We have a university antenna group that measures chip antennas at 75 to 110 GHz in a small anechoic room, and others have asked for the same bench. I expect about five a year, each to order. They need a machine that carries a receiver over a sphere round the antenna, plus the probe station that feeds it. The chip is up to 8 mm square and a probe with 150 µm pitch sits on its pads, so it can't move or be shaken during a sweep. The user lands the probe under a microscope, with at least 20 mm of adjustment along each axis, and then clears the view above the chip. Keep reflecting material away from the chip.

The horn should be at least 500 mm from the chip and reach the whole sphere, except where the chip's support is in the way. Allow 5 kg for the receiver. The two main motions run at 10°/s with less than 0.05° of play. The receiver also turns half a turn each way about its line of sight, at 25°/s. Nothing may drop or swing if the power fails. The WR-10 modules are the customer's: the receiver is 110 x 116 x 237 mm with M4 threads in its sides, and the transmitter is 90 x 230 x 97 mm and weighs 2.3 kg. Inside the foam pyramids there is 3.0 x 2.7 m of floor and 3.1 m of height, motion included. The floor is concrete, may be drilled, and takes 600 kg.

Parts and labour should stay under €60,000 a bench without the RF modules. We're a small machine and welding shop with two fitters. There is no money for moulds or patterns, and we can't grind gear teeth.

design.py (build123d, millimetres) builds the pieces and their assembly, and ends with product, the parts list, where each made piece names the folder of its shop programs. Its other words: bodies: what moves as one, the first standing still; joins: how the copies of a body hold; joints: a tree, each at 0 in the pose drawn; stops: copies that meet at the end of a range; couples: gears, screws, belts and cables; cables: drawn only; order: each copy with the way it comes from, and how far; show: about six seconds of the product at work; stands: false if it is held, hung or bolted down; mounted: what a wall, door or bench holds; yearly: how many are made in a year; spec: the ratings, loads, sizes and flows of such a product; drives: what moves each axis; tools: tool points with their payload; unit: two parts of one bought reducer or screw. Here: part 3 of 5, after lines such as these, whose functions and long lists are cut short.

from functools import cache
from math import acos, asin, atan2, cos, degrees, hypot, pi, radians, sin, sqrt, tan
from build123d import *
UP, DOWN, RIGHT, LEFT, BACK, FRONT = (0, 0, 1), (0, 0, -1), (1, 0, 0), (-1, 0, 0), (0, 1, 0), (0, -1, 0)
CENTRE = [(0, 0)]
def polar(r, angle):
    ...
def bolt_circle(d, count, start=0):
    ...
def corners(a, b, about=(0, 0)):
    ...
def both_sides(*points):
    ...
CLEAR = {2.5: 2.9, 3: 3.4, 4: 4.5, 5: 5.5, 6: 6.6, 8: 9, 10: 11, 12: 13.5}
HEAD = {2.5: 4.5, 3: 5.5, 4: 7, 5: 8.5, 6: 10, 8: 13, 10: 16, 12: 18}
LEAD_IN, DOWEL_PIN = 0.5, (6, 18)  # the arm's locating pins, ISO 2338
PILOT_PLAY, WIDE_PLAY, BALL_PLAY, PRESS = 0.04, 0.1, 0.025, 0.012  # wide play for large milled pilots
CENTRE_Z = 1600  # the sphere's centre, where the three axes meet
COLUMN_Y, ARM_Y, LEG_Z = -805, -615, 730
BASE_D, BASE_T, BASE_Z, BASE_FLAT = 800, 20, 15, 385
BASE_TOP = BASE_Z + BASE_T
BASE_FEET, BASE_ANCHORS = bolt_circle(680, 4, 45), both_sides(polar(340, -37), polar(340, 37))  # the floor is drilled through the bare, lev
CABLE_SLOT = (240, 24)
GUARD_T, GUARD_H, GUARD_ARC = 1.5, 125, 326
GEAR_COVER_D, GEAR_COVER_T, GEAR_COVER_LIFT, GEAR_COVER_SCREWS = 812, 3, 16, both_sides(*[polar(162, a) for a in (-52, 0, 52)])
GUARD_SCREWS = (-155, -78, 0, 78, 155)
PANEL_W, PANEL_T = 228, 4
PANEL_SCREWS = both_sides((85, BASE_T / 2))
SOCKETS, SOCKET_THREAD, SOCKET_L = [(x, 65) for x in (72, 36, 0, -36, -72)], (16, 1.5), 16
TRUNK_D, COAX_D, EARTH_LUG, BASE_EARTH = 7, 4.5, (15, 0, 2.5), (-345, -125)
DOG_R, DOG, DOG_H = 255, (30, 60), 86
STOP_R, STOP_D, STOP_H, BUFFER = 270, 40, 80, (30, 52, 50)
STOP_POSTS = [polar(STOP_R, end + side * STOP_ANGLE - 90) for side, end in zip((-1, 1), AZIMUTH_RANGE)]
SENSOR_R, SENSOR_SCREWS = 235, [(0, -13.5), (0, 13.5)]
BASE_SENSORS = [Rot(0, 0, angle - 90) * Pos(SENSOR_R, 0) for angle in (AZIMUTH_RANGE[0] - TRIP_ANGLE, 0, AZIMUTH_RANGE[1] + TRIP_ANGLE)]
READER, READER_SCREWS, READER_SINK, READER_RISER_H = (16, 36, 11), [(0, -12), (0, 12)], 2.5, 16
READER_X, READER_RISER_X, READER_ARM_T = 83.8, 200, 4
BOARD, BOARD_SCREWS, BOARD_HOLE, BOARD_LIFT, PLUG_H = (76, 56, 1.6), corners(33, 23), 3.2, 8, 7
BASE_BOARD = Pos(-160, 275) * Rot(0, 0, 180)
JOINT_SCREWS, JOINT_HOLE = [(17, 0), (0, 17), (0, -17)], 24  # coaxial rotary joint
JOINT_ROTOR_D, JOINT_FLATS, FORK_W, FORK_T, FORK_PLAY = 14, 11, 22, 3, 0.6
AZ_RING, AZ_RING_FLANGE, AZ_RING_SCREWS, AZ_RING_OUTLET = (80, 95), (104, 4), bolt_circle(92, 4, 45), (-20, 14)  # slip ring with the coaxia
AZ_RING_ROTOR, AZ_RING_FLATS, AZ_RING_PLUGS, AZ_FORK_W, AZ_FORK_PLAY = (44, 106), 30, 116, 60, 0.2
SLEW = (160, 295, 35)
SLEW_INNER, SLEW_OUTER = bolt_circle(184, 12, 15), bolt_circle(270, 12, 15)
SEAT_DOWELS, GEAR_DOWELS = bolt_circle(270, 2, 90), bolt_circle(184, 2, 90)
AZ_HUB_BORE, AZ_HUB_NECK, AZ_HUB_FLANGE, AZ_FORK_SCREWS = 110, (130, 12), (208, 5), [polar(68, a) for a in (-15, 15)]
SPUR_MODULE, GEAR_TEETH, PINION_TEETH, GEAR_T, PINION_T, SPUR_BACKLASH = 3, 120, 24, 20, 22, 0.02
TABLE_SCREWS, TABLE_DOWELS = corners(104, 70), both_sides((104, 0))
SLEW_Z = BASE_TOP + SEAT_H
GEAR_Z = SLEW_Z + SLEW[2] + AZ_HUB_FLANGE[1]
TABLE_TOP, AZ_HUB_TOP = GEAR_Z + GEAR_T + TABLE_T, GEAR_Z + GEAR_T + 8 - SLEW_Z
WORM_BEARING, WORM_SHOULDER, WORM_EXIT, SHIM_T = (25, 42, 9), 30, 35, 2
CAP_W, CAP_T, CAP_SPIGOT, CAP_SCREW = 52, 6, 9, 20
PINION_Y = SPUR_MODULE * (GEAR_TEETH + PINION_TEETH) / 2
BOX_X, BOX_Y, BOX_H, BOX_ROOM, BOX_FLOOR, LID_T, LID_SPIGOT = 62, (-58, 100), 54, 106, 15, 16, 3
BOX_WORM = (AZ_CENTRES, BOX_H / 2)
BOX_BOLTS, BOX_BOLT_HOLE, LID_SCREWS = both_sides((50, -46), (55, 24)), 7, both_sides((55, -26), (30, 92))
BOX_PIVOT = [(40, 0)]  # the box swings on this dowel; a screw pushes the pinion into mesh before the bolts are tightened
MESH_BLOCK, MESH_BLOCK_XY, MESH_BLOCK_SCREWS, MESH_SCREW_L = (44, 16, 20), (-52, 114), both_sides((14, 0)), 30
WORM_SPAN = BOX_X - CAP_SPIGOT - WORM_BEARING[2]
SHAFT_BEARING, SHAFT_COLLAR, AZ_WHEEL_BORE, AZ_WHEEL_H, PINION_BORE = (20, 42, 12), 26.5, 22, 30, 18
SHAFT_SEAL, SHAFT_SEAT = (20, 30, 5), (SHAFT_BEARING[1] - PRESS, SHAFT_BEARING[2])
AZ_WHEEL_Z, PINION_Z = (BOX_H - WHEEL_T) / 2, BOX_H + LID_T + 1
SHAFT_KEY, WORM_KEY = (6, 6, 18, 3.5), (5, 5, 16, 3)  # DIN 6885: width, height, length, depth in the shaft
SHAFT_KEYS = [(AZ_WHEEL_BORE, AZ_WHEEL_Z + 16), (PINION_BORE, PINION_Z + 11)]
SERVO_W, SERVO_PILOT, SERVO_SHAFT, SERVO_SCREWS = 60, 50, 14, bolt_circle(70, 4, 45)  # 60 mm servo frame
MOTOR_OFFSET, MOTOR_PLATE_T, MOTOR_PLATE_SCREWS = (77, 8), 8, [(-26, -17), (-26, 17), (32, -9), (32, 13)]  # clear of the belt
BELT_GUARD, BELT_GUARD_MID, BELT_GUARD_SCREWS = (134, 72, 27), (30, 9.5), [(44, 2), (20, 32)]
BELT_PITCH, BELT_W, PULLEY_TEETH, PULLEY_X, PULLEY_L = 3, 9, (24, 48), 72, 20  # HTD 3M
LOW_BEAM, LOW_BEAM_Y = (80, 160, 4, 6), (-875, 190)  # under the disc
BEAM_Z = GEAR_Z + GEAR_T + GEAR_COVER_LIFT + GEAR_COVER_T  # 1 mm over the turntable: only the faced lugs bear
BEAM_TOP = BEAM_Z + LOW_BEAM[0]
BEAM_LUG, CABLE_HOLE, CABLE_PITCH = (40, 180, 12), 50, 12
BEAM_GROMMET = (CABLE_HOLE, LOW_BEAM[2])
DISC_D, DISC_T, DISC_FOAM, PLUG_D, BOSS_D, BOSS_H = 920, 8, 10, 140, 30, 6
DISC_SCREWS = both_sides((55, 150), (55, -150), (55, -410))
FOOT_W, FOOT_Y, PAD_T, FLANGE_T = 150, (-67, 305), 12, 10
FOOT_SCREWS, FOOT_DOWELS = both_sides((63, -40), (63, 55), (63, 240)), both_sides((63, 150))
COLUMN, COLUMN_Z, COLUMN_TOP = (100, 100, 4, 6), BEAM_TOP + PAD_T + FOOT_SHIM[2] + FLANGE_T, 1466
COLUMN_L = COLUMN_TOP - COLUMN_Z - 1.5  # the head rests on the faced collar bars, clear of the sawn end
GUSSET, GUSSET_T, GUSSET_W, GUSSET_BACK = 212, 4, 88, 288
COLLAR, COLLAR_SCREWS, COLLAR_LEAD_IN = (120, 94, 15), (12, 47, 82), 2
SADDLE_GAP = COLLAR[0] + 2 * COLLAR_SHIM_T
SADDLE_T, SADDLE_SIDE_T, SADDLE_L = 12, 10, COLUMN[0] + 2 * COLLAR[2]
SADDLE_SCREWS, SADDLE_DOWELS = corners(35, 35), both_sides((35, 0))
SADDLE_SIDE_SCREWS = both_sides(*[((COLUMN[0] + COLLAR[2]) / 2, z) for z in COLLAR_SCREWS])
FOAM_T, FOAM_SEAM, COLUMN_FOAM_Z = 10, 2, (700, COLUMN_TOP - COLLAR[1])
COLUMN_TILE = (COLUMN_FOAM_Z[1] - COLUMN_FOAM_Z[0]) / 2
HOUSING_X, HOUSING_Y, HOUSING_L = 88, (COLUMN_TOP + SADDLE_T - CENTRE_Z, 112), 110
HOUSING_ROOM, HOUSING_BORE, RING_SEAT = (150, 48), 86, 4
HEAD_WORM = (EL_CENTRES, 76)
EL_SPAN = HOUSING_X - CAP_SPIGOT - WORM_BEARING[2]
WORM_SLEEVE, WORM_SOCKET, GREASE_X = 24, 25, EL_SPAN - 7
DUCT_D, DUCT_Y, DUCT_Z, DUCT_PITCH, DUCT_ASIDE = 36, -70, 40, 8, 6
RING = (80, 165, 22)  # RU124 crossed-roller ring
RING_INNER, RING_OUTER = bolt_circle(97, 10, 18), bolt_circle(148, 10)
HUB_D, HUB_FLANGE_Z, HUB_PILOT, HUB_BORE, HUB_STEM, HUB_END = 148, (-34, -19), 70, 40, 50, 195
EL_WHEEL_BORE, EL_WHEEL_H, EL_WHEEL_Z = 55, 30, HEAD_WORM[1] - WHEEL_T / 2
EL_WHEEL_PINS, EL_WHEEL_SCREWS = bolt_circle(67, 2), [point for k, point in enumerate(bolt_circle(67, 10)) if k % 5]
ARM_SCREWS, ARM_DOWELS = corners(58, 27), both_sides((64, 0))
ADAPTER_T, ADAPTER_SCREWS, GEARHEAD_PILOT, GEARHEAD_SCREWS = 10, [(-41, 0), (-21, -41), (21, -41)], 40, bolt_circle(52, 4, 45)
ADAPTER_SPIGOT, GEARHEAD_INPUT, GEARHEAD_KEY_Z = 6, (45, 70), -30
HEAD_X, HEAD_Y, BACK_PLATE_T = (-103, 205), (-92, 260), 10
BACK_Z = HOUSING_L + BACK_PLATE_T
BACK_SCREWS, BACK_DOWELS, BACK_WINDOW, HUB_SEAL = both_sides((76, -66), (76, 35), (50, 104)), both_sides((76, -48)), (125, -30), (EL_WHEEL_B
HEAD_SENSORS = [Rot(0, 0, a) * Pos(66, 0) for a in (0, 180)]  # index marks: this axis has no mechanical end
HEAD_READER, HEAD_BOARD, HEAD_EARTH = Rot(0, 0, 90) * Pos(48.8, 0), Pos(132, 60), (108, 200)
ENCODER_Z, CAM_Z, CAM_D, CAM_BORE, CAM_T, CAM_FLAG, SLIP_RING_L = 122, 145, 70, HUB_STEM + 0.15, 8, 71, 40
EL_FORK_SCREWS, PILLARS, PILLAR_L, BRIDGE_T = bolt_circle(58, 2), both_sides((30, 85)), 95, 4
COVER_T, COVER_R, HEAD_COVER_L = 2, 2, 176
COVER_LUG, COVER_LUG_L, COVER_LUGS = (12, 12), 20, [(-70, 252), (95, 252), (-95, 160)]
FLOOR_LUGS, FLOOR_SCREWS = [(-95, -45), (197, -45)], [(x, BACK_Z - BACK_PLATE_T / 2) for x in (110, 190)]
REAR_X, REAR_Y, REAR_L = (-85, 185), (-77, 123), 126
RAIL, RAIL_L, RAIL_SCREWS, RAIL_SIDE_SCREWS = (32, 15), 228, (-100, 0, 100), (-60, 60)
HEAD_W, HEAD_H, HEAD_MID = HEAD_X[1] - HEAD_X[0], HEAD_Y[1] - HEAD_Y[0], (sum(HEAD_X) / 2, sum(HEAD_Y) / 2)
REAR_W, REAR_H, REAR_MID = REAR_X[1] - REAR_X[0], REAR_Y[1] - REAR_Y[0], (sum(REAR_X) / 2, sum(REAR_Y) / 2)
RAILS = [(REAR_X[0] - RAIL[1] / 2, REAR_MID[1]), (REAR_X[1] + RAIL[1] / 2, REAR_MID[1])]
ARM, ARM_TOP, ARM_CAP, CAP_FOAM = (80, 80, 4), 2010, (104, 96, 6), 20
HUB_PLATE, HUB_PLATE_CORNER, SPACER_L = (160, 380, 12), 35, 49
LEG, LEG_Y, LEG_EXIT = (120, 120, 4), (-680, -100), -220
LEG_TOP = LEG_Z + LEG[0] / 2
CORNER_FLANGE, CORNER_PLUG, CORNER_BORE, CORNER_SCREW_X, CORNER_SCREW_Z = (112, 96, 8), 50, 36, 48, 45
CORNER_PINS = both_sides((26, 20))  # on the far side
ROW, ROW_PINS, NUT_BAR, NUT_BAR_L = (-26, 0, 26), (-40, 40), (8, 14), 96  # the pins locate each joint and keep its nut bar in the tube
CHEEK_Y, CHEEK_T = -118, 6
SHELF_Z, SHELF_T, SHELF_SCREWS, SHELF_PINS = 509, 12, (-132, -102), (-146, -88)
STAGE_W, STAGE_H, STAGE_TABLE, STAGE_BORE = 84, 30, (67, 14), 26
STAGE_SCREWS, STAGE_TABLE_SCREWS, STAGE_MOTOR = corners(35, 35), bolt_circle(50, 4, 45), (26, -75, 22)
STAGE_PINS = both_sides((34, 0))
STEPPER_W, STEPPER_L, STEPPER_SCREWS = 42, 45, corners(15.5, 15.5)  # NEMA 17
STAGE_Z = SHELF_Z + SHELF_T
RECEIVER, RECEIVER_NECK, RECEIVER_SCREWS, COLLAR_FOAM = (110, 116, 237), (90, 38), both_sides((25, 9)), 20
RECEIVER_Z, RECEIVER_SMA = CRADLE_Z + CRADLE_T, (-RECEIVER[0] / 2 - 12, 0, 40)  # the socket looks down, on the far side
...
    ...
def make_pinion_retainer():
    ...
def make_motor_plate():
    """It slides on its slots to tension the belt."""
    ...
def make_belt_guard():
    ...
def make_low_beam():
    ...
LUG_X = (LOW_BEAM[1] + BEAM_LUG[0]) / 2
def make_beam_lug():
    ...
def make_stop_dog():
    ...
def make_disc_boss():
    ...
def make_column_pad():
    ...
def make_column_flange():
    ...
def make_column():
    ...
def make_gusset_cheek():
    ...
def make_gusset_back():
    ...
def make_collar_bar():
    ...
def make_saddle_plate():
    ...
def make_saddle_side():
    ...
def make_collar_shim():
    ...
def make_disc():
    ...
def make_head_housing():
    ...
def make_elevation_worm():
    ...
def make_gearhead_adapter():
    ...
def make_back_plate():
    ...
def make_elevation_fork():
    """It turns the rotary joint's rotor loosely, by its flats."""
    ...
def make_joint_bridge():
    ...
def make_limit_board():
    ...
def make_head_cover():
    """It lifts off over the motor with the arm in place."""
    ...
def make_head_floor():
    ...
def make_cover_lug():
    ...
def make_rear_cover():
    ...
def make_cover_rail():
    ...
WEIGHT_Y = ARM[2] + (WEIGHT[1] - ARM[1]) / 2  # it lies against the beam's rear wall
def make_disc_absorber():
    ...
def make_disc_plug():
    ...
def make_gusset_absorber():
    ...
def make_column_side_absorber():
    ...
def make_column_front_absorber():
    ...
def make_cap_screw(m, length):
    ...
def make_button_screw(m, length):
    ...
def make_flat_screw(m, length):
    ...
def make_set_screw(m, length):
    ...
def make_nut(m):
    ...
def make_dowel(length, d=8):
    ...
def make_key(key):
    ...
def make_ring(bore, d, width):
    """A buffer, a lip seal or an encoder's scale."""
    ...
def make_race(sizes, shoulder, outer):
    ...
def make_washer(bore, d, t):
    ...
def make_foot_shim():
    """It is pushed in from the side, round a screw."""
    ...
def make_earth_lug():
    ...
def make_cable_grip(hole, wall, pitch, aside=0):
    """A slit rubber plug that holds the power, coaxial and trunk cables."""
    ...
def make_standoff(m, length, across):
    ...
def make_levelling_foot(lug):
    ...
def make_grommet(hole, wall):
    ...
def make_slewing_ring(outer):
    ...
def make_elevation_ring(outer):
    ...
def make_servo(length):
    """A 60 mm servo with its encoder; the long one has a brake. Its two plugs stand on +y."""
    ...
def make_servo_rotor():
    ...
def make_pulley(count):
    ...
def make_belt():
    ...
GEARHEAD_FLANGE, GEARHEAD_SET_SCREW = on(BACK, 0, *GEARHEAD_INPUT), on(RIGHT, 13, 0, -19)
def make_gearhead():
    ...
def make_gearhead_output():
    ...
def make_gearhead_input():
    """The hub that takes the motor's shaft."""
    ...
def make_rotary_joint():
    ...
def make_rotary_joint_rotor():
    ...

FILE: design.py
@cache
def make_azimuth_slip_ring():
    """Its three leads leave underneath, along the base plate's slot."""
    with BuildPart() as p:
        turned(0, [AZ_RING_FLANGE, AZ_RING])
        block((AZ_RING_OUTLET[0], 0), CABLE_SLOT[1] - 1, (-AZ_RING_OUTLET[1], 0))
        drill(spots(CENTRE, AZ_RING[1]), AZ_RING_ROTOR[0] + 0.1, 6)
        drill(spots(CENTRE, AZ_RING[1] - 5), 56.1, AZ_RING[1] - 15)
        drill(spots(AZ_RING_SCREWS, AZ_RING_FLANGE[1]), CLEAR[4], AZ_RING_FLANGE[1])
    return p.part


@cache
def make_azimuth_slip_ring_rotor():
    """The column's three cables plug into its top, under the disc's plug."""
    d, top = AZ_RING_ROTOR
    with BuildPart() as p:
        turned(10.05, [(56, AZ_RING[1] - 5.05), AZ_RING_ROTOR])
        for y in ((-d, -AZ_RING_FLATS / 2), (AZ_RING_FLATS / 2, d)):
            block(d, y, (AZ_RING[1] + 1, top), Mode.SUBTRACT)
        for side, plug in ((-1, 12), (0, 6.3), (1, 12)):
            rod(plug, top, AZ_RING_PLUGS, Pos(side * CABLE_PITCH, 0))
    return p.part


@cache
def make_slip_ring():
    """Its tab straddles a pillar."""
    with BuildPart() as p:
        turned(2, [(100, SLIP_RING_L - 5)], 66.2)
        rod(80.2, 5.95, SLIP_RING_L - 6.95, mode=Mode.SUBTRACT)
        x, y = PILLARS[1]
        prism(section(52, 20, r=3), 2, Rot(0, 0, degrees(atan2(y, x))) * Pos(72, 0, 20))
        prism(oblong(24, 9.6), 2, Pos(x, y, 20) * Rot(0, 0, degrees(atan2(y, x))) * Pos(6, 0), Mode.SUBTRACT)
    return p.part


SLIP_RING_SET_SCREW = on(FRONT, 0, -33, SLIP_RING_L - 2.5)


@cache
def make_slip_ring_rotor():
    with BuildPart() as p:
        turned(0, [(66, 6), (80, SLIP_RING_L - 7), (66, SLIP_RING_L)], HUB_STEM)
        drill([*spots(EL_FORK_SCREWS, SLIP_RING_L), SLIP_RING_SET_SCREW], 3, 8.5)
    return p.part


ENCODER_SET_SCREW = on(FRONT, 0, -33, 14.5)


@cache
def make_elevation_encoder_ring():
    """Its hub is held against a shoulder by a set screw, and draws off for service."""
    with BuildPart() as p:
        turned(0, [(80, 10), (66, 19)], HUB_STEM, edge=0.4)
        drill([ENCODER_SET_SCREW], 4, 8.5)
    return p.part


@cache
def make_sensor():
    with BuildPart() as p:
        plate(18, 36, 6)
        plate(18, 18, 23.5)
        drill(spots(SENSOR_SCREWS, 6), CLEAR[3], 6)
    return p.part


@cache
def make_read_head():
    with BuildPart() as p:
        plate(*READER)
        drill(spots(READER_SCREWS, READER[2]), CLEAR[3], READER[2])
        drill(spots(READER_SCREWS, READER[2]), HEAD[3] + 1, READER_SINK)
    return p.part


@cache
def make_panel_socket(pins):
    with BuildPart() as p:
        turned(-SOCKET_L, [(SOCKET_THREAD[0], 0), (24, 4), (18, 20)])
        drill(spots(CENTRE, 20), 14, 12)
        block(2, (6, 8), (8, 20))
        for point in bolt_circle(8, pins) if pins > 1 else CENTRE:
            rod(1, 8, 16, Pos(*point))
    return p.part


@cache
def make_air_coupling():
    with BuildPart() as p:
        turned(-SOCKET_L, [(SOCKET_THREAD[0], 0), (24, 4), (12, 20)])
        drill(spots(CENTRE, 20), 6, 30)
        drill(spots(AIR_OUTLETS, -SOCKET_L, DOWN), HOSE_D, 10)
    return p.part


STAGE_INPUT, STAGE_SET_SCREW = on(FRONT, *STAGE_MOTOR), on(BACK, 0, 9, -13)


@cache
def make_stage_body():
    x, y, z = STAGE_MOTOR
    with BuildPart() as p:
        plate(STAGE_W, STAGE_W, STAGE_H)
        block((x - STEPPER_W / 2, x + STEPPER_W / 2), (y, 2 - STAGE_W / 2), (0, z + STEPPER_W / 2))
        block((-30, -6), (-STAGE_W / 2 - 12, -STAGE_W / 2), (16, STAGE_H + 8))  # home sensor
        drill(spots(CENTRE, STAGE_H), STAGE_BORE, STAGE_H)
        drill(spots(CENTRE, STAGE_H), 40.1, STAGE_H - 6)
        counterbore(spots(STAGE_SCREWS, STAGE_H), 4, STAGE_H)
        seat(spots(STAGE_PINS, 0, DOWN), DOWEL_PIN[0], 8)
        drill([STAGE_INPUT], 22, 31)
        drill([STAGE_INPUT], 10.1, 95)
        drill([STAGE_INPUT * Pos(*point) for point in STEPPER_SCREWS], 3, 8)
        prism(oblong(22, 14), 20, Pos(x, y + 16, z + 5) * Rot(0, 0, 90), Mode.SUBTRACT)  # window over the coupling
    return p.part


@cache
def make_stage_table():
    top = STAGE_H + STAGE_TABLE[1]
    with BuildPart() as p:
        turned(6.05, [(40, STAGE_H + 0.5), (STAGE_TABLE[0], top)], STAGE_BORE)
        drill(spots(STAGE_TABLE_SCREWS, top), 4, 10)
    return p.part


@cache
def make_stage_input():
    """The stage's worm shaft with its coupling."""
    with BuildPart() as p:
        turned(-94.9, [(10, -29), (18, -5)])
        drill(spots(CENTRE, -5), 5, 16)
        drill([STAGE_SET_SCREW], 3, 9)
    return p.part


@cache
def make_stepper():
    with BuildPart() as p:
        Box(STEPPER_W, STEPPER_W, STEPPER_L, align=LOW)
        chamfer(p.edges().filter_by(Axis.Z), 3)
        rod(21.98, -2, 0)
        drill(spots(CENTRE, -2, DOWN), 5.1, 10)
        drill(spots(CENTRE, 38), 22.2, 31)
        drill(spots(STEPPER_SCREWS, STEPPER_L), CLEAR[3], STEPPER_L)
        block(14, 8, (STEPPER_L, STEPPER_L + 6))
    return p.part


@cache
def make_stepper_rotor():
    with BuildPart() as p:
        turned(-20, [(5, 7.1), (22, 37.9)], edge=0.3)
        block(5, (2, 3), (-20, -5), Mode.SUBTRACT)
    return p.part


def flange_holes(at, d, depth):
    drill([at * Pos(*point) for point in WG_SCREWS], d, depth)
    prism(section(*WAVEGUIDE), -depth, at, Mode.SUBTRACT)


@cache
def make_receiver():
    with BuildPart() as p:
        plate(*RECEIVER, 4)
        plate(RECEIVER_NECK[0], RECEIVER_NECK[0], RECEIVER[2] + RECEIVER_NECK[1], 4)
        rod(WG_FLANGE[0], RECEIVER[2], RECEIVER_PORT)
        x, _, z = RECEIVER_SMA
        rod(6.3, 0, 8, Pos(*RECEIVER_SMA))
        block((x - 5, -RECEIVER[0] / 2), 10, (z + 8, z + 18))
        flange_holes(Pos(0, 0, RECEIVER_PORT), 2.5, 6)
        for way in (FRONT, BACK):
            drill(spots(RECEIVER_SCREWS, way[1] * RECEIVER[1] / 2, way), 4, 9)
    return p.part


@cache
def make_receiver_handle():
    with BuildPart() as p:
        with BuildLine(Plane.YZ):
            FilletPolyline((-60, 0), (-60, 22), (60, 22), (60, 0), radius=18)
        with BuildSketch(Plane((0, -60, 0))):
            Circle(4.5)
        sweep()
    return p.part


@cache
def make_horn():
    with BuildPart() as p:
        turned(0, [WG_FLANGE, (8, 22), (18, HORN_L - 14), (22, HORN_L)], edge=0.3)
        with Locations((0, 0, HORN_L)):
            Cone(1.5, 9, 55, align=HIGH, mode=Mode.SUBTRACT)
        prism(section(*WAVEGUIDE), HORN_L, mode=Mode.SUBTRACT)
        drill(spots(WG_SCREWS, WG_FLANGE[1]), CLEAR[2.5], WG_FLANGE[1])
    return p.part


# ======== Bought units of the station
@cache
def make_isolator():
    with BuildPart() as p:
        turned(-12, [(12, 0), (ISOLATOR_D, 22), (66, 32), (56, ISOLATOR_H), (10.5, ISOLATOR_H + 6)], edge=1)
    return p.part


@cache
def make_levelling_valve():
    """Filter, valve and the lever that feels the deck's height."""
    with BuildPart() as p:
        plate(58, 20, 3)
        drill(spots(VALVE_SCREWS, 3), CLEAR[4], 3)
        block(30, (-10, 30), (0, 12))
        turned(-22, [(24, 22), (42, 52), (26, 74)], edge=2, at=on(BACK, z=22))
        block((-10, 95), (72, 78), (16, 28))
        rod(6, 74, DECK_TOP - DECK_T - VALVE_Z, on(BACK, 88, 0, 22))
    return p.part


EJECTOR_PORTS = [on(way, 0, way[1] * EJECTOR[1] / 2, EJECTOR[2] / 2) for way in (FRONT, BACK)]


@cache
def make_vacuum_ejector():
    """Its knob turns the chuck's vacuum on and off"""
    with BuildPart() as p:
        plate(*EJECTOR)
        turned(EJECTOR[2] - 1, [(8, EJECTOR[2] + 4), (18, EJECTOR[2] + 14)])
        drill(EJECTOR_PORTS, HOSE_D, 9)
        drill(spots(EJECTOR_SCREWS, EJECTOR[2]), CLEAR[4], EJECTOR[2])
    return p.part


@cache
def make_stop_button():
    """A latching mushroom button in its box"""
    t = BUTTON_BOX[2]
    with BuildPart() as p:
        plate(*BUTTON_BOX, 4)
        turned(t - 1, [(18, t + 10), (32, t + 20)], edge=2)
        drill(spots(BUTTON_SCREWS, t), CLEAR[4], t)
    return p.part


@cache
def make_monitor():
    w, h, t = MONITOR
    with BuildPart() as p:
        plate(300, 200, 16, 20)
        prism(section(w, h, r=8), t - 16, Pos(0, 0, 16))
        block(w - 32, (26 - h / 2, h / 2 - 16), (t - 4, t), Mode.SUBTRACT)
        drill(spots(VESA, 0, DOWN), 4, 10)
    return p.part


@cache
def make_monitor_screen():
    w, h, t = MONITOR
    with BuildPart() as p:
        block(w - 32, (26 - h / 2, h / 2 - 16), (t - 4, t - 2))
    return p.part


def dovetail(width, height, play=0):
    a, b = width / 2 + play, width / 2 + height / 2 + play
    return outline([(-a, 0), (a, 0), (b, height + play), (-b, height + play)])


@cache
def make_slide_base():
    """A micrometer stage that runs along x."""
    half, (y, z) = SLIDE_H / 2, MICROMETER
    with BuildPart() as p:
        plate(SLIDE_W, SLIDE_W, half)
        prism(dovetail(30, 8), SLIDE_W, on(RIGHT, -SLIDE_W / 2, 0, half))
        block(6, 6, (half, half + 12))
        block((SLIDE_W / 2 - 3, 88), (y - 11, y + 11), (2, 12))
        block((76, 88), (y - 11, y + 11), (2, SLIDE_H - 1))
        rod(13, 88, 105, on(RIGHT, 0, y, z))
        drill([on(RIGHT, 105, y, z)], 7.1, 30)
        counterbore(spots(SLIDE_BASE_SCREWS, half), 5, half)
    return p.part


@cache
def make_slide_table():
    half = SLIDE_H / 2
    with BuildPart() as p:
        prism(section(SLIDE_W, SLIDE_W, r=2), half - 0.05, Pos(0, 0, half + 0.05))
        prism(dovetail(30, 8, 0.06), SLIDE_W, on(RIGHT, -SLIDE_W / 2, 0, half), Mode.SUBTRACT)
        block(6 + SLIDE_TRAVEL, 7, (half, half + 13), Mode.SUBTRACT)
        drill(spots(SLIDE_BASE_SCREWS, SLIDE_H), 10, half)
        for point in SLIDE_BASE_SCREWS:
            drill(spots([(point[0] + SLIDE_TRAVEL / 2, point[1])], SLIDE_H), 10, half)
        drill(spots(SLIDE_TABLE_SCREWS, SLIDE_H), 5, 11)
    return p.part


@cache
def make_micrometer():
    with BuildPart() as p:
        turned(SLIDE_W / 2, [(7, 119), (18, 152), (38, 174)], at=on(RIGHT, 0, *MICROMETER))
    return p.part


TX_PORT = on(FRONT, 0, GUIDE_Y[1] - TX_Y, GUIDE_Z - TX_Z)


@cache
def make_transmit_module():
    w, length, h = TX
    with BuildPart() as p:
        Box(w, length, h, align=LOW)
        fillet(p.edges().filter_by(Axis.Y), 4)
        turned(-62, [(8, -8), (WG_FLANGE[0], 0)], edge=0.3, at=TX_PORT)
        flange_holes(TX_PORT, 2.5, 6)
        for x in (-22, 22):
            rod(9, 0, 12, on(BACK, x, length / 2, 50))
        for z in (42, 50, 58):
            block((w / 2 - 1.5, w / 2), 150, (z - 1.5, z + 1.5), Mode.SUBTRACT)
        drill(spots(TX_SCREWS, 0, DOWN), 5, 10)
    return p.part


@cache
def make_waveguide():
    length, t = GUIDE_Y[1] - GUIDE_Y[0], WG_FLANGE[1]
    with BuildPart() as p:
        prism(section(WAVEGUIDE[0] + 2, WAVEGUIDE[1] + 2), length)
        for z in (0, length - t):
            rod(WG_FLANGE[0], z, z + t)
        flange_holes(Pos(0, 0, length), CLEAR[2.5], length)
    return p.part


PROBE_PORT = on(BACK, 0, GUIDE_Y[0], GUIDE_Z - CENTRE_Z)
PROBE_THREADS = spots(carried([Pos(0, -CENTRE_Z)], PROBE_SCREWS), PROBE_ARM_X, LEFT)


@cache
def make_probe():
    """A ground-signal-ground probe, about its tip."""
    rise = GUIDE_Z - CENTRE_Z
    with BuildPart() as p:
        side = [(1, 0), (2, 0), (18, 22), (33, rise - 3), (GUIDE_Y[0] - 4, rise - 3), (GUIDE_Y[0] - 4, rise + 3), (29, rise + 3), (9, 22)]
        prism(outline(side), 6, on(RIGHT, -3))
        rod(WG_FLANGE[0], -7, 0, PROBE_PORT)
        block((PROBE_ARM_X, 3), (PROBE_ARM_Y[0] + 2, GUIDE_Y[0] - 7), (rise - 5, rise + 5))
        drill(PROBE_THREADS, 3, 8)
        flange_holes(PROBE_PORT, 2.5, 6)
    return p.part


@cache
def make_chip():
    return tile(*CHIP)


def rail_section(play=0):
    w, _, h = GUIDE_RAIL
    side = [(w / 2 + play, 0), (w / 2 + play, h / 3), (w / 3 + play, h / 2), (w / 2 + play, 2 * h / 3), (w / 2 + play, h + play)]
    return Plane.XZ * outline(side + [(-x, z) for x, z in side[::-1]])


@cache
def make_guide_rail():
    with BuildPart() as p:
        extrude(rail_section(), GUIDE_RAIL[1] / 2, both=True)
        drill(spots(GUIDE_RAIL_SCREWS, GUIDE_RAIL[2]), CLEAR[4], GUIDE_RAIL[2])
        drill(spots(GUIDE_RAIL_SCREWS, GUIDE_RAIL[2]), HEAD[4] + 0.5, GUIDE_RAIL_SINK)
    return p.part


@cache
def make_guide_carriage():
    w, length, h = CARRIAGE
    with BuildPart() as p:
        block(w, length, (4.3, h))
        extrude(rail_section(BALL_PLAY), length, both=True, mode=Mode.SUBTRACT)
        drill(spots(CARRIAGE_SCREWS, h), 4, 6)
    return p.part


def cross_way(at, groove=False):
    """A fine slide's dovetail along its place's x, with the peg that ends its stroke; or the grooves for both."""
    mode, length = Mode.SUBTRACT if groove else Mode.ADD, CROSS_SLIDE[0]
    prism(dovetail(16, 3, 0.06 * groove), length, at * on(RIGHT, -length / 2), mode)
    prism(section(4 + groove * (CROSS_RANGE[1] - CROSS_RANGE[0]), 4 + groove), 6 + groove, at, mode)


CROSS_WAYS = [Pos(0, 0, CROSS_SLIDE[2]) * Rot(0, 0, 90), Pos(0, 0, 2 * CROSS_SLIDE[2])]


@cache
def make_focus_foot():
    with BuildPart() as p:
        plate(*CROSS_SLIDE)
        cross_way(CROSS_WAYS[0])
        drill(spots(FOCUS_SCREWS, 0, DOWN), 5, 8)
    return p.part


@cache
def make_focus_saddle():
    """It carries the fine screws of both slides."""
    w, length, h = CROSS_SLIDE
    with BuildPart() as p:
        prism(section(w, length, r=2), h - 0.05, Pos(0, 0, h + 0.05))
        cross_way(CROSS_WAYS[0], groove=True)
        cross_way(CROSS_WAYS[1])
        for way in (FRONT, RIGHT):
            turned(w / 2 - 1, [(6, w / 2 + 7), (14, w / 2 + 25)], at=on(way, z=1.5 * h) * Pos(-15, 0))
    return p.part


@cache
def make_focus_column():
    w, length, h = CROSS_SLIDE
    with BuildPart() as p:
        prism(section(w, length, r=2), h - 0.05, Pos(0, 0, 2 * h + 0.05))
        block((-w / 2, 12), length, (3 * h, 185))
        prism(dovetail(18, 8), 185 - 3 * h, Pos(12, 0, 3 * h) * Rot(0, 0, -90))
        block((12, 24), 6, FOCUS_STOP_Z)
        cross_way(CROSS_WAYS[1], groove=True)
    return p.part


@cache
def make_focus_knob():
    with BuildPart() as p:
        turned(0, [(26, 8), (54, 36), (34, 62)], edge=2)
        drill(spots(bolt_circle(56, 12), 36), 6, 28)
    return p.part


@cache
def make_focus_slide():
    """It carries the ring that holds the microscope."""
    top = SCOPE_Z - BAR_TOP
    with BuildPart() as p:
        block((12.05, 32), 44, (33, 100))
        prism(dovetail(18, 8, 0.06), 185, Pos(12, 0) * Rot(0, 0, -90), Mode.SUBTRACT)
        block((12, 25), 7, (FOCUS_STOP_Z[0] - FOCUS_RANGE[1], FOCUS_STOP_Z[1] - FOCUS_RANGE[0]), Mode.SUBTRACT)
        block((30, -ELBOW[0]), 26, (top - 30, top))
        rod(56, top - 32, top, Pos(-ELBOW[0], 0))
        seat(spots([(-ELBOW[0], 0)], top), 40, 32)
        drill(spots([(-ELBOW[0], top - 16)], -28, FRONT), 5, 12)
    return p.part


@cache
def make_microscope():
    """About the shoulder that rests on its ring; the top is a C-mount."""
    with BuildPart() as p:
        turned(-75, [(39.95, 0), (46, 8), (32, 100), (40, 132), (25.4, 136)])
        rod(14, 0, 42, on(BACK, z=17))  # coaxial light port
        for way in (LEFT, RIGHT):
            rod(10, 0, 30, on(way, z=112))
    return p.part


@cache
def make_objective():
    with BuildPart() as p:
        turned(-47, [(25, 0)])
        with Locations((0, 0, -47)):
            Cone(7, 12, 8, align=HIGH)
    return p.part


@cache
def make_camera():
    with BuildPart() as p:
        plate(54, 54, 54, 8)
        turned(50, [(14, 76), (9, 86)])
        drill(spots(CENTRE, 0, DOWN), 25.4, 6)
    return p.part


@cache
def make_light_box(size):
    w, length, h = size
    with BuildPart() as p:
        plate(w, length, h, 5)
        plate(24, length + 30, 2)
        drill(spots([(0, side * (length / 2 + 8)) for side in (-1, 1)], 2), CLEAR[4], 2)
        with GridLocations(0, 9, 1, 7):
            block(w - 24, 3, (h - 2, h), Mode.SUBTRACT)
    return p.part


@cache
def make_laser_marker():
    w = YOKE[0] - 2 * COVER_T
    with BuildPart() as p:
        block(w, 44, 28)
        rod(18, 0, 44, on(FRONT))
        for way in (LEFT, RIGHT):
            drill(spots(CENTRE, way[0] * w / 2, way), 5, 10)
    return p.part

# ======== Where the units stand
ON_BASE = Pos(0, 0, BASE_TOP)
PANELS_AT = [on(LEFT, -BASE_FLAT, 0, BASE_Z), on(BACK, 0, DECK_Y[1], DECK_PANEL_Z + BASE_T / 2) * Rot(0, 0, 180)]
BASE_SOCKETS, DECK_SOCKETS = ([panel * at for at in spots(SOCKETS, PANEL_T)] for panel in PANELS_AT)
BOX_AT = Pos(0, PINION_Y, BASE_TOP)
SHAFT_AT = BOX_AT * Rot(0, 0, 180 / PINION_TEETH)
MESH_BLOCK_AT = BOX_AT * Pos(*MESH_BLOCK_XY, MESH_BLOCK[2] / 2)
AZ_WORM_AT = BOX_AT * Pos(0, *BOX_WORM) * Rot(0, 90, 0)
MOTOR_PLATE_AT = BOX_AT * on(RIGHT, BOX_X, *BOX_WORM)
AZ_MOTOR_AT = MOTOR_PLATE_AT * Pos(*MOTOR_OFFSET)
MOTOR_PULLEY_AT, WORM_PULLEY_AT = AZ_MOTOR_AT * Pos(0, 0, PULLEY_X - BOX_X), AZ_WORM_AT * Pos(0, 0, PULLEY_X)
BELT_AT = MOTOR_PLATE_AT * Pos(0, 0, PULLEY_X - BOX_X + 1.5) * Rot(0, 0, degrees(atan2(*MOTOR_OFFSET[::-1])))
COLUMN_AT = Pos(0, COLUMN_Y)
SLOPE_AT = COLUMN_AT * Pos(0, (COLUMN[1] + GUSSET) / 2, COLUMN_Z + GUSSET / 2) * Rot(-45, 0, 0)
HEAD_AT = Pos(0, COLUMN_Y + HOUSING_L / 2, CENTRE_Z) * Rot(90, 0, 0)
ON_BACK = HEAD_AT * Pos(0, 0, BACK_Z)
RING_AT = HEAD_AT * on(DOWN, z=RING_SEAT)
EL_WORM_AT = HEAD_AT * Pos(0, *HEAD_WORM) * Rot(0, 90, 0) * Rot(0, 0, 90)
CAPS_AT = [BOX_AT * on(LEFT, -BOX_X, *BOX_WORM), HEAD_AT * on(LEFT, -HOUSING_X, *HEAD_WORM)]
WORM_BEARINGS_AT = [at * Pos(0, 0, z) for at, span in ((AZ_WORM_AT, WORM_SPAN), (EL_WORM_AT, EL_SPAN)) for z in (-span - WORM_BEARING[2], WORM_SPAN)]
WORM_SHIMS_AT = [at * Pos(0, 0, z) for at, z in zip(WORM_BEARINGS_AT, 2 * (-SHIM_T, WORM_BEARING[2]))]
SHAFT_BEARINGS_AT = [BOX_AT * Pos(0, 0, z) for z in (BOX_FLOOR - SHAFT_BEARING[2], BOX_H - LID_SPIGOT)]
ADAPTER_AT = HEAD_AT * on(RIGHT, HOUSING_X, *HEAD_WORM)
GEARHEAD_AT = ADAPTER_AT * Pos(0, 0, ADAPTER_T) * Rot(0, 0, -90)
GEARHEAD_SHAFT_AT = EL_WORM_AT * Pos(0, 0, HOUSING_X + ADAPTER_T)
EL_MOTOR_AT = GEARHEAD_AT * GEARHEAD_FLANGE * Rot(180, 0, 0)
SENSORS_AT = [ON_BASE * at for at in BASE_SENSORS] + [ON_BACK * at for at in HEAD_SENSORS]
READERS_AT = [ON_BASE * Pos(READER_X, 0, READER_RISER_H + READER_ARM_T), ON_BACK * HEAD_READER]
EARTHS_AT = [ON_BASE * Pos(*BASE_EARTH) * Rot(0, 0, 90), HEAD_AT * on(DOWN, *HEAD_EARTH, HOUSING_L) * Rot(0, 0, 90)]  # on bare, masked spots
BOARDS_AT = [ON_BASE * BASE_BOARD, ON_BACK * HEAD_BOARD]
JOINTS_AT = [ON_BACK * Pos(0, 0, PILLAR_L + BRIDGE_T + 3) * Rot(0, 180, 0), Pos(0, 0, SHELF_Z - 3) * Rot(0, 0, 90)]
JOINT_SCREWS_AT = [joint * at for joint in JOINTS_AT for at in spots(JOINT_SCREWS, 0, DOWN)]
AZ_FORK_AT, EL_FORK_AT = Pos(0, 0, SLEW_Z + AZ_HUB_TOP), HEAD_AT * Pos(0, 0, HUB_END)
SPACER_AT = HEAD_AT * on(DOWN, z=HUB_FLANGE_Z[0])
WEIGHT_AT, CORNER_AT = Pos(0, ARM_Y + WEIGHT_Y, ARM_TOP), Pos(0, ARM_Y, LEG_TOP)
SIDES = ((-1, LEFT), (1, RIGHT))
NUT_BAR_OUT = LEG[0] / 2 - LEG[2] - NUT_BAR[0] / 2
NUT_BARS_AT = [Pos(s * CORNER_SCREW_X, ARM_Y, LEG_Z + NUT_BAR_OUT) for s, _ in SIDES] + [on(way, s * NUT_BAR_OUT, CHEEK_Y, LEG_Z) for s, way in SIDES]
DOWELS_AT = [frame * at for frame, points, joint in (
    (ON_BASE, SEAT_DOWELS, 0), (BOX_AT, BOX_PIVOT, 0), (Location(), TABLE_DOWELS, TABLE_TOP), (COLUMN_AT, FOOT_DOWELS, BEAM_TOP + PAD_T),
    (COLUMN_AT, SADDLE_DOWELS, COLUMN_TOP + SADDLE_T), (HEAD_AT, BACK_DOWELS, HOUSING_L), (SPACER_AT, ARM_DOWELS, 0), (SPACER_AT, ARM_DOWELS, SPACER_L))
    for at in spots(points, joint - 10)]
PINS_AT = ([HEAD_AT * at for at in spots(EL_WHEEL_PINS, EL_WHEEL_Z - DOWEL_PIN[1] / 2)]
           + [bar * Pos(0, y, -NUT_BAR[0] / 2) for bar in NUT_BARS_AT for y in ROW_PINS]
           + [on(way, s * (LEG[1] / 2 + CHEEK_T - DOWEL_PIN[1]), y, SHELF_Z + SHELF_T / 2) for s, way in SIDES for y in SHELF_PINS]
           + spots(STAGE_PINS, SHELF_Z) + [CORNER_AT * at for at in spots(CORNER_PINS, DOWEL_PIN[1] - ARM[0] / 2, LEFT)])
STAGE_AT, RECEIVER_AT = Pos(0, 0, STAGE_Z), Pos(0, 0, RECEIVER_Z)
POSTS = both_sides((POST_X, FRAME_FRONT))
STATION_FEET_AT = ([Pos(x, y) * Rot(0, 0, degrees(atan2(STATION_Y - y, -x))) for x, y in STATION_LEGS]  # the lugs point inward, clear of legs and rails
                   + [Pos(x, y) * Rot(0, 0, 90) for x, y in POSTS])
FRAME_RAILS_AT = ([Pos(0, STATION_Y - RAIL_OUT, z) for z in FRONT_LEVELS[:2]] + [Pos(0, STATION_Y + RAIL_OUT, z) for z in RAIL_LEVELS[:2]]
                  + [Pos(s * RAIL_OUT, STATION_Y, z) * Rot(0, 0, 90) for s, _ in SIDES for z in RAIL_LEVELS])
RIM_Z = DECK_Z + BEARER[0] / 2
VALVES_AT = [on(FRONT, x, FRAME_REAR - FRAME_RAIL[0] if k else FRAME_FRONT, VALVE_Z) for k, x in enumerate(VALVE_X)]
VESA_AT = on(FRONT, POLE_X, POLE_Y - POLE[1] / 2, MONITOR_Z)
BUTTONS_AT = [on(way, *xy, BUTTON_Z) * Pos(0, 0, POST[1] / 2) for xy, way in zip(POSTS, (LEFT, BACK))]
EJECTOR_AT = Pos(*EJECTOR_XY, PLATEN_TOP)
SLIDES_AT = [Pos(*STACK, PLATEN_TOP + RISER_H) * Rot(0, 0, 90), Pos(*STACK, STACK_TOP - SLIDE_H), on(FRONT, STACK[0], LIFT_Y, LIFT_Z) * Rot(0, 0, 90)]
CARRIER_AT, TX_AT = on(FRONT, STACK[0], CARRIER_Y + FEED_T, LIFT_Z), Pos(0, TX_Y, TX_Z)
BOOM_AT = Pos(*BOOM_ROOT, BOOM_Z) * Rot(0, 0, BOOM_ANGLE)
ROOT_AT = on(RIGHT, BOOM_ROOT[0], FRAME_FRONT + (POST[1] + ROOT_PLATE[0]) / 2, ROOT_Z)
PIVOT_AT, ELBOW_AT, BAR_AT = Pos(*ELBOW, BOOM_Z) * Rot(0, 0, BOOM_ANGLE), Pos(*ELBOW), Pos(ELBOW[0], 0, BAR_TOP)
SWING_CLAMP_AT = ELBOW_AT * Pos(*polar(QUADRANT_R, BOOM_ANGLE - 180))
CARRIAGES_AT = [ELBOW_AT * at for at in spots(CARRIAGES, BAR_TOP)]
YOKE_AT = Pos(*POSTS[1], TALL_POST_TOP + END_T) * Rot(0, 0, LASER_TURN)
MARKER_AT = YOKE_AT * Pos(0, 0, YOKE_PIVOT) * Rot(LASER_TILT, 0, 0)


def post_tiles(x, z, turns):
    """Tiles lap round a post like a pinwheel."""
    return [Pos(x, FRAME_FRONT, z) * Rot(0, 0, turn) * on(FRONT, -FOAM_T / 2, -POST[1] / 2) for turn in turns]


SHORT, LONG = POST_TILES
SHORT_TILES_AT = post_tiles(POST_X, POST_FOAM_Z + SHORT / 2, (0, 90, -90)) + post_tiles(POST_X, POST_FOAM_Z + 2 * LONG + 1.5 * SHORT, (0, 90, -90))
LONG_TILES_AT = (post_tiles(POST_X, POST_FOAM_Z + SHORT + LONG / 2, (0, 90)) + post_tiles(POST_X, POST_FOAM_Z + SHORT + 1.5 * LONG, (0, 90, -90))
                 + [at for k in range(4) for at in post_tiles(-POST_X, SHORT_POST_TOP + END_T - (k + 0.5) * LONG, (0,))])

if __name__ == "__main__":
    assembly = Compound(children=[
        Pos(0, 0, BASE_Z) * make_base_plate(),  # Base plate-1
        *[at * make_levelling_foot(False) for at in spots(BASE_FEET, 0)],  # Levelling foot
        *[at * make_levelling_foot(True) for at in STATION_FEET_AT],  # Station foot
        *[at * make_nut(12) for at in spots(BASE_FEET, BASE_TOP)],  # Foot nut
        *[at * make_dowel(20) for at in DOWELS_AT],  # Dowel
        Pos(0, 0, BASE_Z) * make_drive_guard(),  # Drive guard-1
        *[Rot(0, 0, a) * on(RIGHT, BASE_D / 2 + GUARD_T, 0, BASE_Z + BASE_T / 2) * make_button_screw(5, 10) for a in GUARD_SCREWS],  # Guard screw
        *[at * make_standoff(5, GEAR_COVER_LIFT, 8) for at in spots(GEAR_COVER_SCREWS, GEAR_Z + GEAR_T)],  # Cover standoff
        *[Pos(0, 0, BEAM_Z + (k - 1) * GEAR_COVER_T) * Rot(0, 180 * k, 0) * make_gear_cover() for k in (1, 0)],  # Gear cover
        *[at * make_button_screw(5, 10) for at in spots(GEAR_COVER_SCREWS, BEAM_Z)],  # Gear cover screw
        *[at * make_socket_panel() for at in PANELS_AT],  # Socket panel
        *[panel * at * make_button_screw(5, 12) for panel in PANELS_AT for at in spots(PANEL_SCREWS, PANEL_T)],  # Panel screw
        *[at * make_panel_socket(6) for at in BASE_SOCKETS[::4]],  # Motor socket
        *[at * make_panel_socket(1) for at in (BASE_SOCKETS[1], *DECK_SOCKETS[:2])],  # Coaxial socket
        *[at * make_panel_socket(12) for at in BASE_SOCKETS[2:4] + DECK_SOCKETS[2:4]],  # Signal socket
        DECK_SOCKETS[4] * make_air_coupling(),  # Air coupling-1
        *[at * make_stop_post() for at in spots(STOP_POSTS, BASE_TOP)],  # Stop post
        *[at * make_ring(BUFFER[0] - 0.6, *BUFFER[1:]) for at in spots(STOP_POSTS, BASE_TOP + STOP_H - BUFFER[2])],  # Stop buffer
        *[ON_BASE * at * make_cap_screw(12, 100) for at in spots(STOP_POSTS, STOP_H)],  # Stop post screw
        *[at * make_sensor() for at in SENSORS_AT],  # Limit sensor
        *[sensor * at * make_cap_screw(3, 12) for sensor in SENSORS_AT for at in spots(SENSOR_SCREWS, 6)],  # Sensor screw
        ON_BASE * Pos(READER_RISER_X, 0, READER_RISER_H / 2) * make_reader_riser(),  # Reader riser-1
        READERS_AT[0] * Pos(0, 0, -READER_ARM_T) * make_reader_arm(),  # Reader arm-1
        *[ON_BASE * Pos(READER_RISER_X, 0) * at * make_cap_screw(3, 25) for at in spots(READER_SCREWS, READER_RISER_H + READER_ARM_T)],  # Reader arm screw
        *[at * make_earth_lug() for at in EARTHS_AT],  # Earth lug
        *[at * Pos(0, 0, 1) * make_cap_screw(4, 6) for at in EARTHS_AT],  # Earth screw
        *[at * make_read_head() for at in READERS_AT],  # Encoder read head
        *[reader * at * make_cap_screw(3, 12) for reader in READERS_AT for at in spots(READER_SCREWS, READER[2] - READER_SINK)],  # Read head screw
        *[board * at * make_standoff(3, BOARD_LIFT, 5.5) for board in BOARDS_AT for at in spots(BOARD_SCREWS, 0)],  # Board standoff
        *[board * Pos(0, 0, BOARD_LIFT) * make_limit_board() for board in BOARDS_AT],  # Limit board
        *[board * at * make_cap_screw(3, 6) for board in BOARDS_AT for at in spots(BOARD_SCREWS, BOARD_LIFT + BOARD[2])],  # Board screw
        ON_BASE * make_azimuth_slip_ring(),  # Azimuth slip ring-1
        ON_BASE * make_azimuth_slip_ring_rotor(),  # Azimuth slip ring rotor-1
        *[ON_BASE * at * make_cap_screw(4, 12) for at in spots(AZ_RING_SCREWS, AZ_RING_FLANGE[1])],  # Slip ring screw
        *[at * make_rotary_joint() for at in JOINTS_AT],  # Rotary joint
        *[at * make_rotary_joint_rotor() for at in JOINTS_AT],  # Rotary joint rotor
        *[at * make_cap_screw(3, 10) for at in JOINT_SCREWS_AT],  # Rotary joint screw
        ON_BASE * make_azimuth_housing(),  # Azimuth housing-1
        Pos(0, 0, SLEW_Z) * make_slewing_ring(True),  # Slewing bearing outer ring-1
        Pos(0, 0, SLEW_Z) * make_slewing_ring(False),  # Slewing bearing inner ring-1
        *[at * make_cap_screw(10, 70) for at in spots(SLEW_OUTER, SLEW_Z + SLEW[2] - 10.5)],  # Slewing screw
        BOX_AT * make_worm_box(),  # Worm box-1
        BOX_AT * Pos(0, 0, BOX_H) * make_worm_box_lid(),  # Worm box lid-1
        *[BOX_AT * at * make_cap_screw(5, 20) for at in spots(LID_SCREWS, BOX_H + LID_T - 5.5)],  # Lid screw
        *[BOX_AT * at * make_cap_screw(6, 80) for at in spots(BOX_BOLTS, BOX_H + LID_T - 6.5)],  # Box screw
        MESH_BLOCK_AT * make_mesh_block(),  # Mesh block-1
        *[MESH_BLOCK_AT * at * make_cap_screw(6, 30) for at in spots(MESH_BLOCK_SCREWS, MESH_BLOCK[2] / 2)],  # Mesh block screw
        MESH_BLOCK_AT * on(BACK, y=BOX_Y[1] - MESH_BLOCK_XY[1] + MESH_SCREW_L) * make_set_screw(6, MESH_SCREW_L),  # Mesh screw-1
        MESH_BLOCK_AT * on(BACK, y=MESH_BLOCK[1] / 2) * make_nut(6),  # Mesh nut-1
        *[at * make_worm_cap() for at in CAPS_AT],  # Worm cap
        *[at * make_washer(WORM_EXIT, WORM_BEARING[1] - 0.2, SHIM_T) for at in WORM_SHIMS_AT],  # Preload shim
        *[cap * at * make_cap_screw(4, 16) for cap in CAPS_AT for at in spots(corners(CAP_SCREW, CAP_SCREW), CAP_T)],  # Worm cap screw
        *[at * make_race(WORM_BEARING, 31, True) for at in WORM_BEARINGS_AT],  # Worm bearing outer ring
        *[at * make_race(WORM_BEARING, 31, False) for at in WORM_BEARINGS_AT],  # Worm bearing inner ring
        *[at * make_race(SHAFT_BEARING, 27, True) for at in SHAFT_BEARINGS_AT],  # Shaft bearing outer ring
        *[at * make_race(SHAFT_BEARING, 27, False) for at in SHAFT_BEARINGS_AT],  # Shaft bearing inner ring
        AZ_WORM_AT * Pos(0, 0, BOX_X - 7) * make_ring(WORM_BEARING[0], WORM_EXIT, 7),  # Worm seal-1
        BOX_AT * Pos(0, 0, BOX_H + LID_T - 5.5) * make_ring(*SHAFT_SEAL),  # Shaft seal-1
        AZ_WORM_AT * make_azimuth_worm(),  # Azimuth worm-1
        AZ_WORM_AT * key_place(SERVO_SHAFT, PULLEY_X + PULLEY_L / 2, WORM_KEY) * make_key(WORM_KEY),  # Pulley key-1
        WORM_PULLEY_AT * make_pulley(PULLEY_TEETH[1]),  # Worm pulley-1
        WORM_PULLEY_AT * on(RIGHT, 13, 0, PULLEY_L - 4) * make_set_screw(4, 4),  # Worm pulley set screw-1
        SHAFT_AT * make_pinion_shaft(),  # Pinion shaft-1
        *[SHAFT_AT * key_place(d, z, SHAFT_KEY) * make_key(SHAFT_KEY) for d, z in SHAFT_KEYS],  # Shaft key
        SHAFT_AT * Pos(0, 0, AZ_WHEEL_Z) * make_azimuth_wheel(),  # Azimuth wheel-1
        SHAFT_AT * Pos(0, 0, BOX_FLOOR) * make_wheel_spacer(),  # Wheel spacer-1
        SHAFT_AT * Pos(0, 0, PINION_Z) * make_pinion(),  # Pinion-1
        SHAFT_AT * Pos(0, 0, PINION_Z + PINION_T) * make_pinion_retainer(),  # Pinion retainer-1
        SHAFT_AT * Pos(0, 0, PINION_Z + PINION_T + 3) * make_cap_screw(6, 16),  # Pinion screw-1
        MOTOR_PLATE_AT * make_motor_plate(),  # Motor plate-1
        *[MOTOR_PLATE_AT * at * make_button_screw(5, 16) for at in spots(MOTOR_PLATE_SCREWS, MOTOR_PLATE_T)],  # Motor plate screw
        AZ_MOTOR_AT * make_servo(86),  # Azimuth motor-1
        AZ_MOTOR_AT * make_servo_rotor(),  # Azimuth rotor-1
        *[motor * at * make_cap_screw(5, 14) for motor in (AZ_MOTOR_AT, EL_MOTOR_AT) for at in spots(SERVO_SCREWS, -7, DOWN)],  # Servo screw
        MOTOR_PULLEY_AT * make_pulley(PULLEY_TEETH[0]),  # Motor pulley-1
        MOTOR_PULLEY_AT * on(RIGHT, 12, 0, PULLEY_L - 4) * make_set_screw(4, 6),  # Motor pulley set screw-1
        BELT_AT * make_belt(),  # Toothed belt-1
        *[MOTOR_PLATE_AT * at * make_standoff(4, BELT_GUARD[2] - COVER_T, 7) for at in spots(BELT_GUARD_SCREWS, MOTOR_PLATE_T)],  # Belt guard standoff
        MOTOR_PLATE_AT * Pos(*BELT_GUARD_MID, MOTOR_PLATE_T + BELT_GUARD[2]) * Rot(0, 180, 0) * make_belt_guard(),  # Belt guard-1
        *[MOTOR_PLATE_AT * at * make_button_screw(4, 8) for at in spots(BELT_GUARD_SCREWS, MOTOR_PLATE_T + BELT_GUARD[2])],  # Belt guard screw
        Pos(0, 0, SLEW_Z) * make_azimuth_hub(),  # Azimuth hub-1
        Pos(0, 0, SLEW_Z - 10) * make_ring(AZ_HUB_NECK[0], 150, 10),  # Azimuth encoder ring-1
        AZ_FORK_AT * make_azimuth_fork(),  # Azimuth fork-1
        EL_FORK_AT * make_elevation_fork(),  # Elevation fork-1
        *[fork * at * make_cap_screw(3, 8) for fork, points in ((AZ_FORK_AT, AZ_FORK_SCREWS), (EL_FORK_AT, EL_FORK_SCREWS)) for at in spots(points, FORK_T)],  # Fork screw
        Pos(0, 0, GEAR_Z) * make_azimuth_gear(),  # Azimuth gear-1
        Pos(0, 0, GEAR_Z + GEAR_T) * make_turntable(),  # Turntable-1
        *[at * make_dowel(40) for at in spots(GEAR_DOWELS, TABLE_TOP - 42.5)],  # Gear dowel
        *[at * make_cap_screw(10, 50) for at in spots(SLEW_INNER, TABLE_TOP - 10.5)],  # Turntable screw
        Pos(0, 0, BEAM_TOP - LOW_BEAM[0] / 2) * make_low_beam(),  # Low beam-1
        Pos(0, 0, BEAM_Z + LOW_BEAM[2]) * make_grommet(*BEAM_GROMMET),  # Beam grommet-1
        *[Rot(0, 0, a) * Pos(LUG_X, 0, TABLE_TOP) * make_beam_lug() for a in (180, 0)],  # Beam lug
        *[at * make_cap_screw(10, 25) for at in spots(TABLE_SCREWS, TABLE_TOP + BEAM_LUG[2])],  # Beam screw
        Pos(0, -DOG_R, BEAM_Z - DOG_H / 2) * make_stop_dog(),  # Stop dog-1
        *[at * make_disc_boss() for at in spots(DISC_SCREWS, BEAM_TOP)],  # Disc boss
        Pos(0, 0, BEAM_TOP + BOSS_H) * make_disc(),  # Disc-1
        *[at * make_flat_screw(8, 20) for at in spots(DISC_SCREWS, BEAM_TOP + BOSS_H + DISC_T)],  # Disc screw
        Pos(0, 0, BEAM_TOP + BOSS_H + DISC_T) * make_disc_absorber(),  # Disc absorber-1
        Pos(0, 0, BEAM_TOP + BOSS_H + DISC_T) * make_disc_plug(),  # Disc plug-1
        COLUMN_AT * Pos(0, 0, BEAM_TOP) * make_column_pad(),  # Column pad-1
        *[COLUMN_AT * Pos(x, y, BEAM_TOP + PAD_T) * Rot(0, 0, 180 * (x < 0)) * make_foot_shim() for x, y in sorted(FOOT_SCREWS)],  # Foot shim
        COLUMN_AT * Pos(0, 0, COLUMN_Z - FLANGE_T) * make_column_flange(),  # Column flange-1
        *[COLUMN_AT * at * make_cap_screw(10, 20) for at in spots(FOOT_SCREWS, COLUMN_Z)],  # Column screw
        COLUMN_AT * Pos(0, 0, COLUMN_Z + COLUMN_L / 2) * make_column(),  # Column-1
        *[COLUMN_AT * on(RIGHT, x, COLUMN[1] / 2, COLUMN_Z) * make_gusset_cheek() for x in (-GUSSET_W / 2, GUSSET_W / 2 - GUSSET_T)],  # Gusset cheek
        SLOPE_AT * Pos(0, 0, -GUSSET_T) * make_gusset_back(),  # Gusset back-1
        *[COLUMN_AT * Pos(0, s * (COLUMN[1] + COLLAR[2]) / 2, COLUMN_FOAM_Z[1]) * make_collar_bar() for s, _ in SIDES],  # Collar bar
        COLUMN_AT * Pos(0, 0, COLUMN_TOP) * make_saddle_plate(),  # Saddle plate-1
        COLUMN_AT * on(DOWN, 0, HOUSING_L / 2 - DUCT_Z, COLUMN_TOP) * Rot(0, 0, 90) * make_cable_grip(DUCT_D, SADDLE_T - 1, DUCT_PITCH, DUCT_ASIDE),  # Saddle cable grip-1
        *[on(way, s * SADDLE_GAP / 2, COLUMN_Y, COLUMN_FOAM_Z[1]) * make_saddle_side() for s, way in SIDES],  # Saddle side
        *[on(way, s * COLLAR[0] / 2, COLUMN_Y, COLUMN_FOAM_Z[1]) * make_collar_shim() for s, way in SIDES],  # Collar shim
        *[on(way, s * SADDLE_GAP / 2, COLUMN_Y, COLUMN_FOAM_Z[1]) * at * make_cap_screw(6, 20) for s, way in SIDES for at in spots(SADDLE_SIDE_SCREWS, SADDLE_SIDE_T)],  # Collar screw
        *[COLUMN_AT * at * make_cap_screw(8, 25) for at in spots(SADDLE_SCREWS, COLUMN_TOP, DOWN)],  # Saddle screw
        SLOPE_AT * make_gusset_absorber(),  # Gusset absorber-1
        *[on(way, s * COLUMN[0] / 2, COLUMN_Y, COLUMN_FOAM_Z[0] + k * COLUMN_TILE) * make_column_side_absorber() for s, way in SIDES for k in (0.5, 1.5)],  # Column side absorber
        COLUMN_AT * on(BACK, 0, COLUMN[1] / 2, (COLUMN_Z + GUSSET + COLUMN_FOAM_Z[1]) / 2) * make_column_front_absorber(),  # Column front absorber-1
        HEAD_AT * make_head_housing(),  # Head housing-1
        HEAD_AT * on(BACK, GREASE_X, HOUSING_Y[1] + 1, HEAD_WORM[1]) * make_set_screw(10, 10),  # Grease plug-1
        RING_AT * make_elevation_ring(True),  # Elevation bearing outer ring-1
        RING_AT * make_elevation_ring(False),  # Elevation bearing inner ring-1
        *[RING_AT * at * make_cap_screw(5, 25) for at in spots(RING_OUTER, RING[2] - 5.5)],  # Outer ring screw
        EL_WORM_AT * make_elevation_worm(),  # Elevation worm-1
        GEARHEAD_SHAFT_AT * key_place(SERVO_SHAFT, GEARHEAD_KEY_Z, WORM_KEY) * make_key(WORM_KEY),  # Gearhead key-1
        ADAPTER_AT * make_gearhead_adapter(),  # Gearhead adapter-1
        *[ADAPTER_AT * at * make_cap_screw(6, 20) for at in spots(ADAPTER_SCREWS, ADAPTER_T)],  # Adapter screw
        *[ADAPTER_AT * at * make_cap_screw(5, 12) for at in spots(GEARHEAD_SCREWS, 5.5, DOWN)],  # Gearhead screw
        GEARHEAD_AT * make_gearhead(),  # Gearhead-1
        GEARHEAD_SHAFT_AT * make_gearhead_output(),  # Gearhead output-1
        GEARHEAD_AT * GEARHEAD_FLANGE * make_gearhead_input(),  # Gearhead input-1
        GEARHEAD_AT * GEARHEAD_FLANGE * GEARHEAD_SET_SCREW * Pos(0, 0, -1) * make_set_screw(5, 6),  # Gearhead set screw-1
        EL_MOTOR_AT * make_servo(126),  # Elevation motor-1
        EL_MOTOR_AT * make_servo_rotor(),  # Elevation rotor-1
        HEAD_AT * Pos(0, 0, HOUSING_L) * make_back_plate(),  # Back plate-1
        *[ON_BACK * at * make_cap_screw(6, 20) for at in spots(BACK_SCREWS, 0)],  # Back plate screw
        HEAD_AT * Pos(0, 0, HOUSING_L + 1) * make_ring(*HUB_SEAL),  # Hub seal-1
        *[ON_BACK * at * make_standoff(5, PILLAR_L, 8) for at in spots(PILLARS, 0)],  # Bridge standoff
        ON_BACK * Pos(0, 0, PILLAR_L) * make_joint_bridge(),  # Joint bridge-1
        *[ON_BACK * at * make_cap_screw(5, 12) for at in spots(PILLARS, PILLAR_L + BRIDGE_T)],  # Bridge screw
        HEAD_AT * Pos(0, 0, HUB_END - SLIP_RING_L) * make_slip_ring(),  # Slip ring-1
        HEAD_AT * Pos(0, 0, HUB_END - SLIP_RING_L) * make_slip_ring_rotor(),  # Slip ring rotor-1
        HEAD_AT * Pos(0, 0, HUB_END - SLIP_RING_L) * SLIP_RING_SET_SCREW * Pos(0, 0, -2 - PILOT_PLAY / 2) * make_set_screw(3, 6),  # Slip ring set screw-1
        HEAD_AT * Pos(*HEAD_MID, HOUSING_L - HEAD_COVER_L) * make_head_cover(),  # Head cover-1
        *[HEAD_AT * at * make_cover_lug() for at in spots(COVER_LUGS, HOUSING_L) + spots(FLOOR_LUGS, HEAD_Y[0], FRONT)],  # Cover lug
        HEAD_AT * on(FRONT, y=HEAD_Y[0]) * make_head_floor(),  # Head floor-1
        *[HEAD_AT * at * make_button_screw(4, 10) for at in spots(FLOOR_LUGS + FLOOR_SCREWS, HEAD_Y[0] - COVER_T, FRONT)],  # Floor screw

        *[ON_BACK * at * make_button_screw(4, 20) for at in spots(COVER_LUGS, 0)],  # Cover screw
        ON_BACK * on(DOWN, *REAR_MID, REAR_L) * make_rear_cover(),  # Rear cover-1
        *[ON_BACK * at * make_cover_rail() for at in spots(RAILS, RAIL[0] / 2)],  # Cover rail
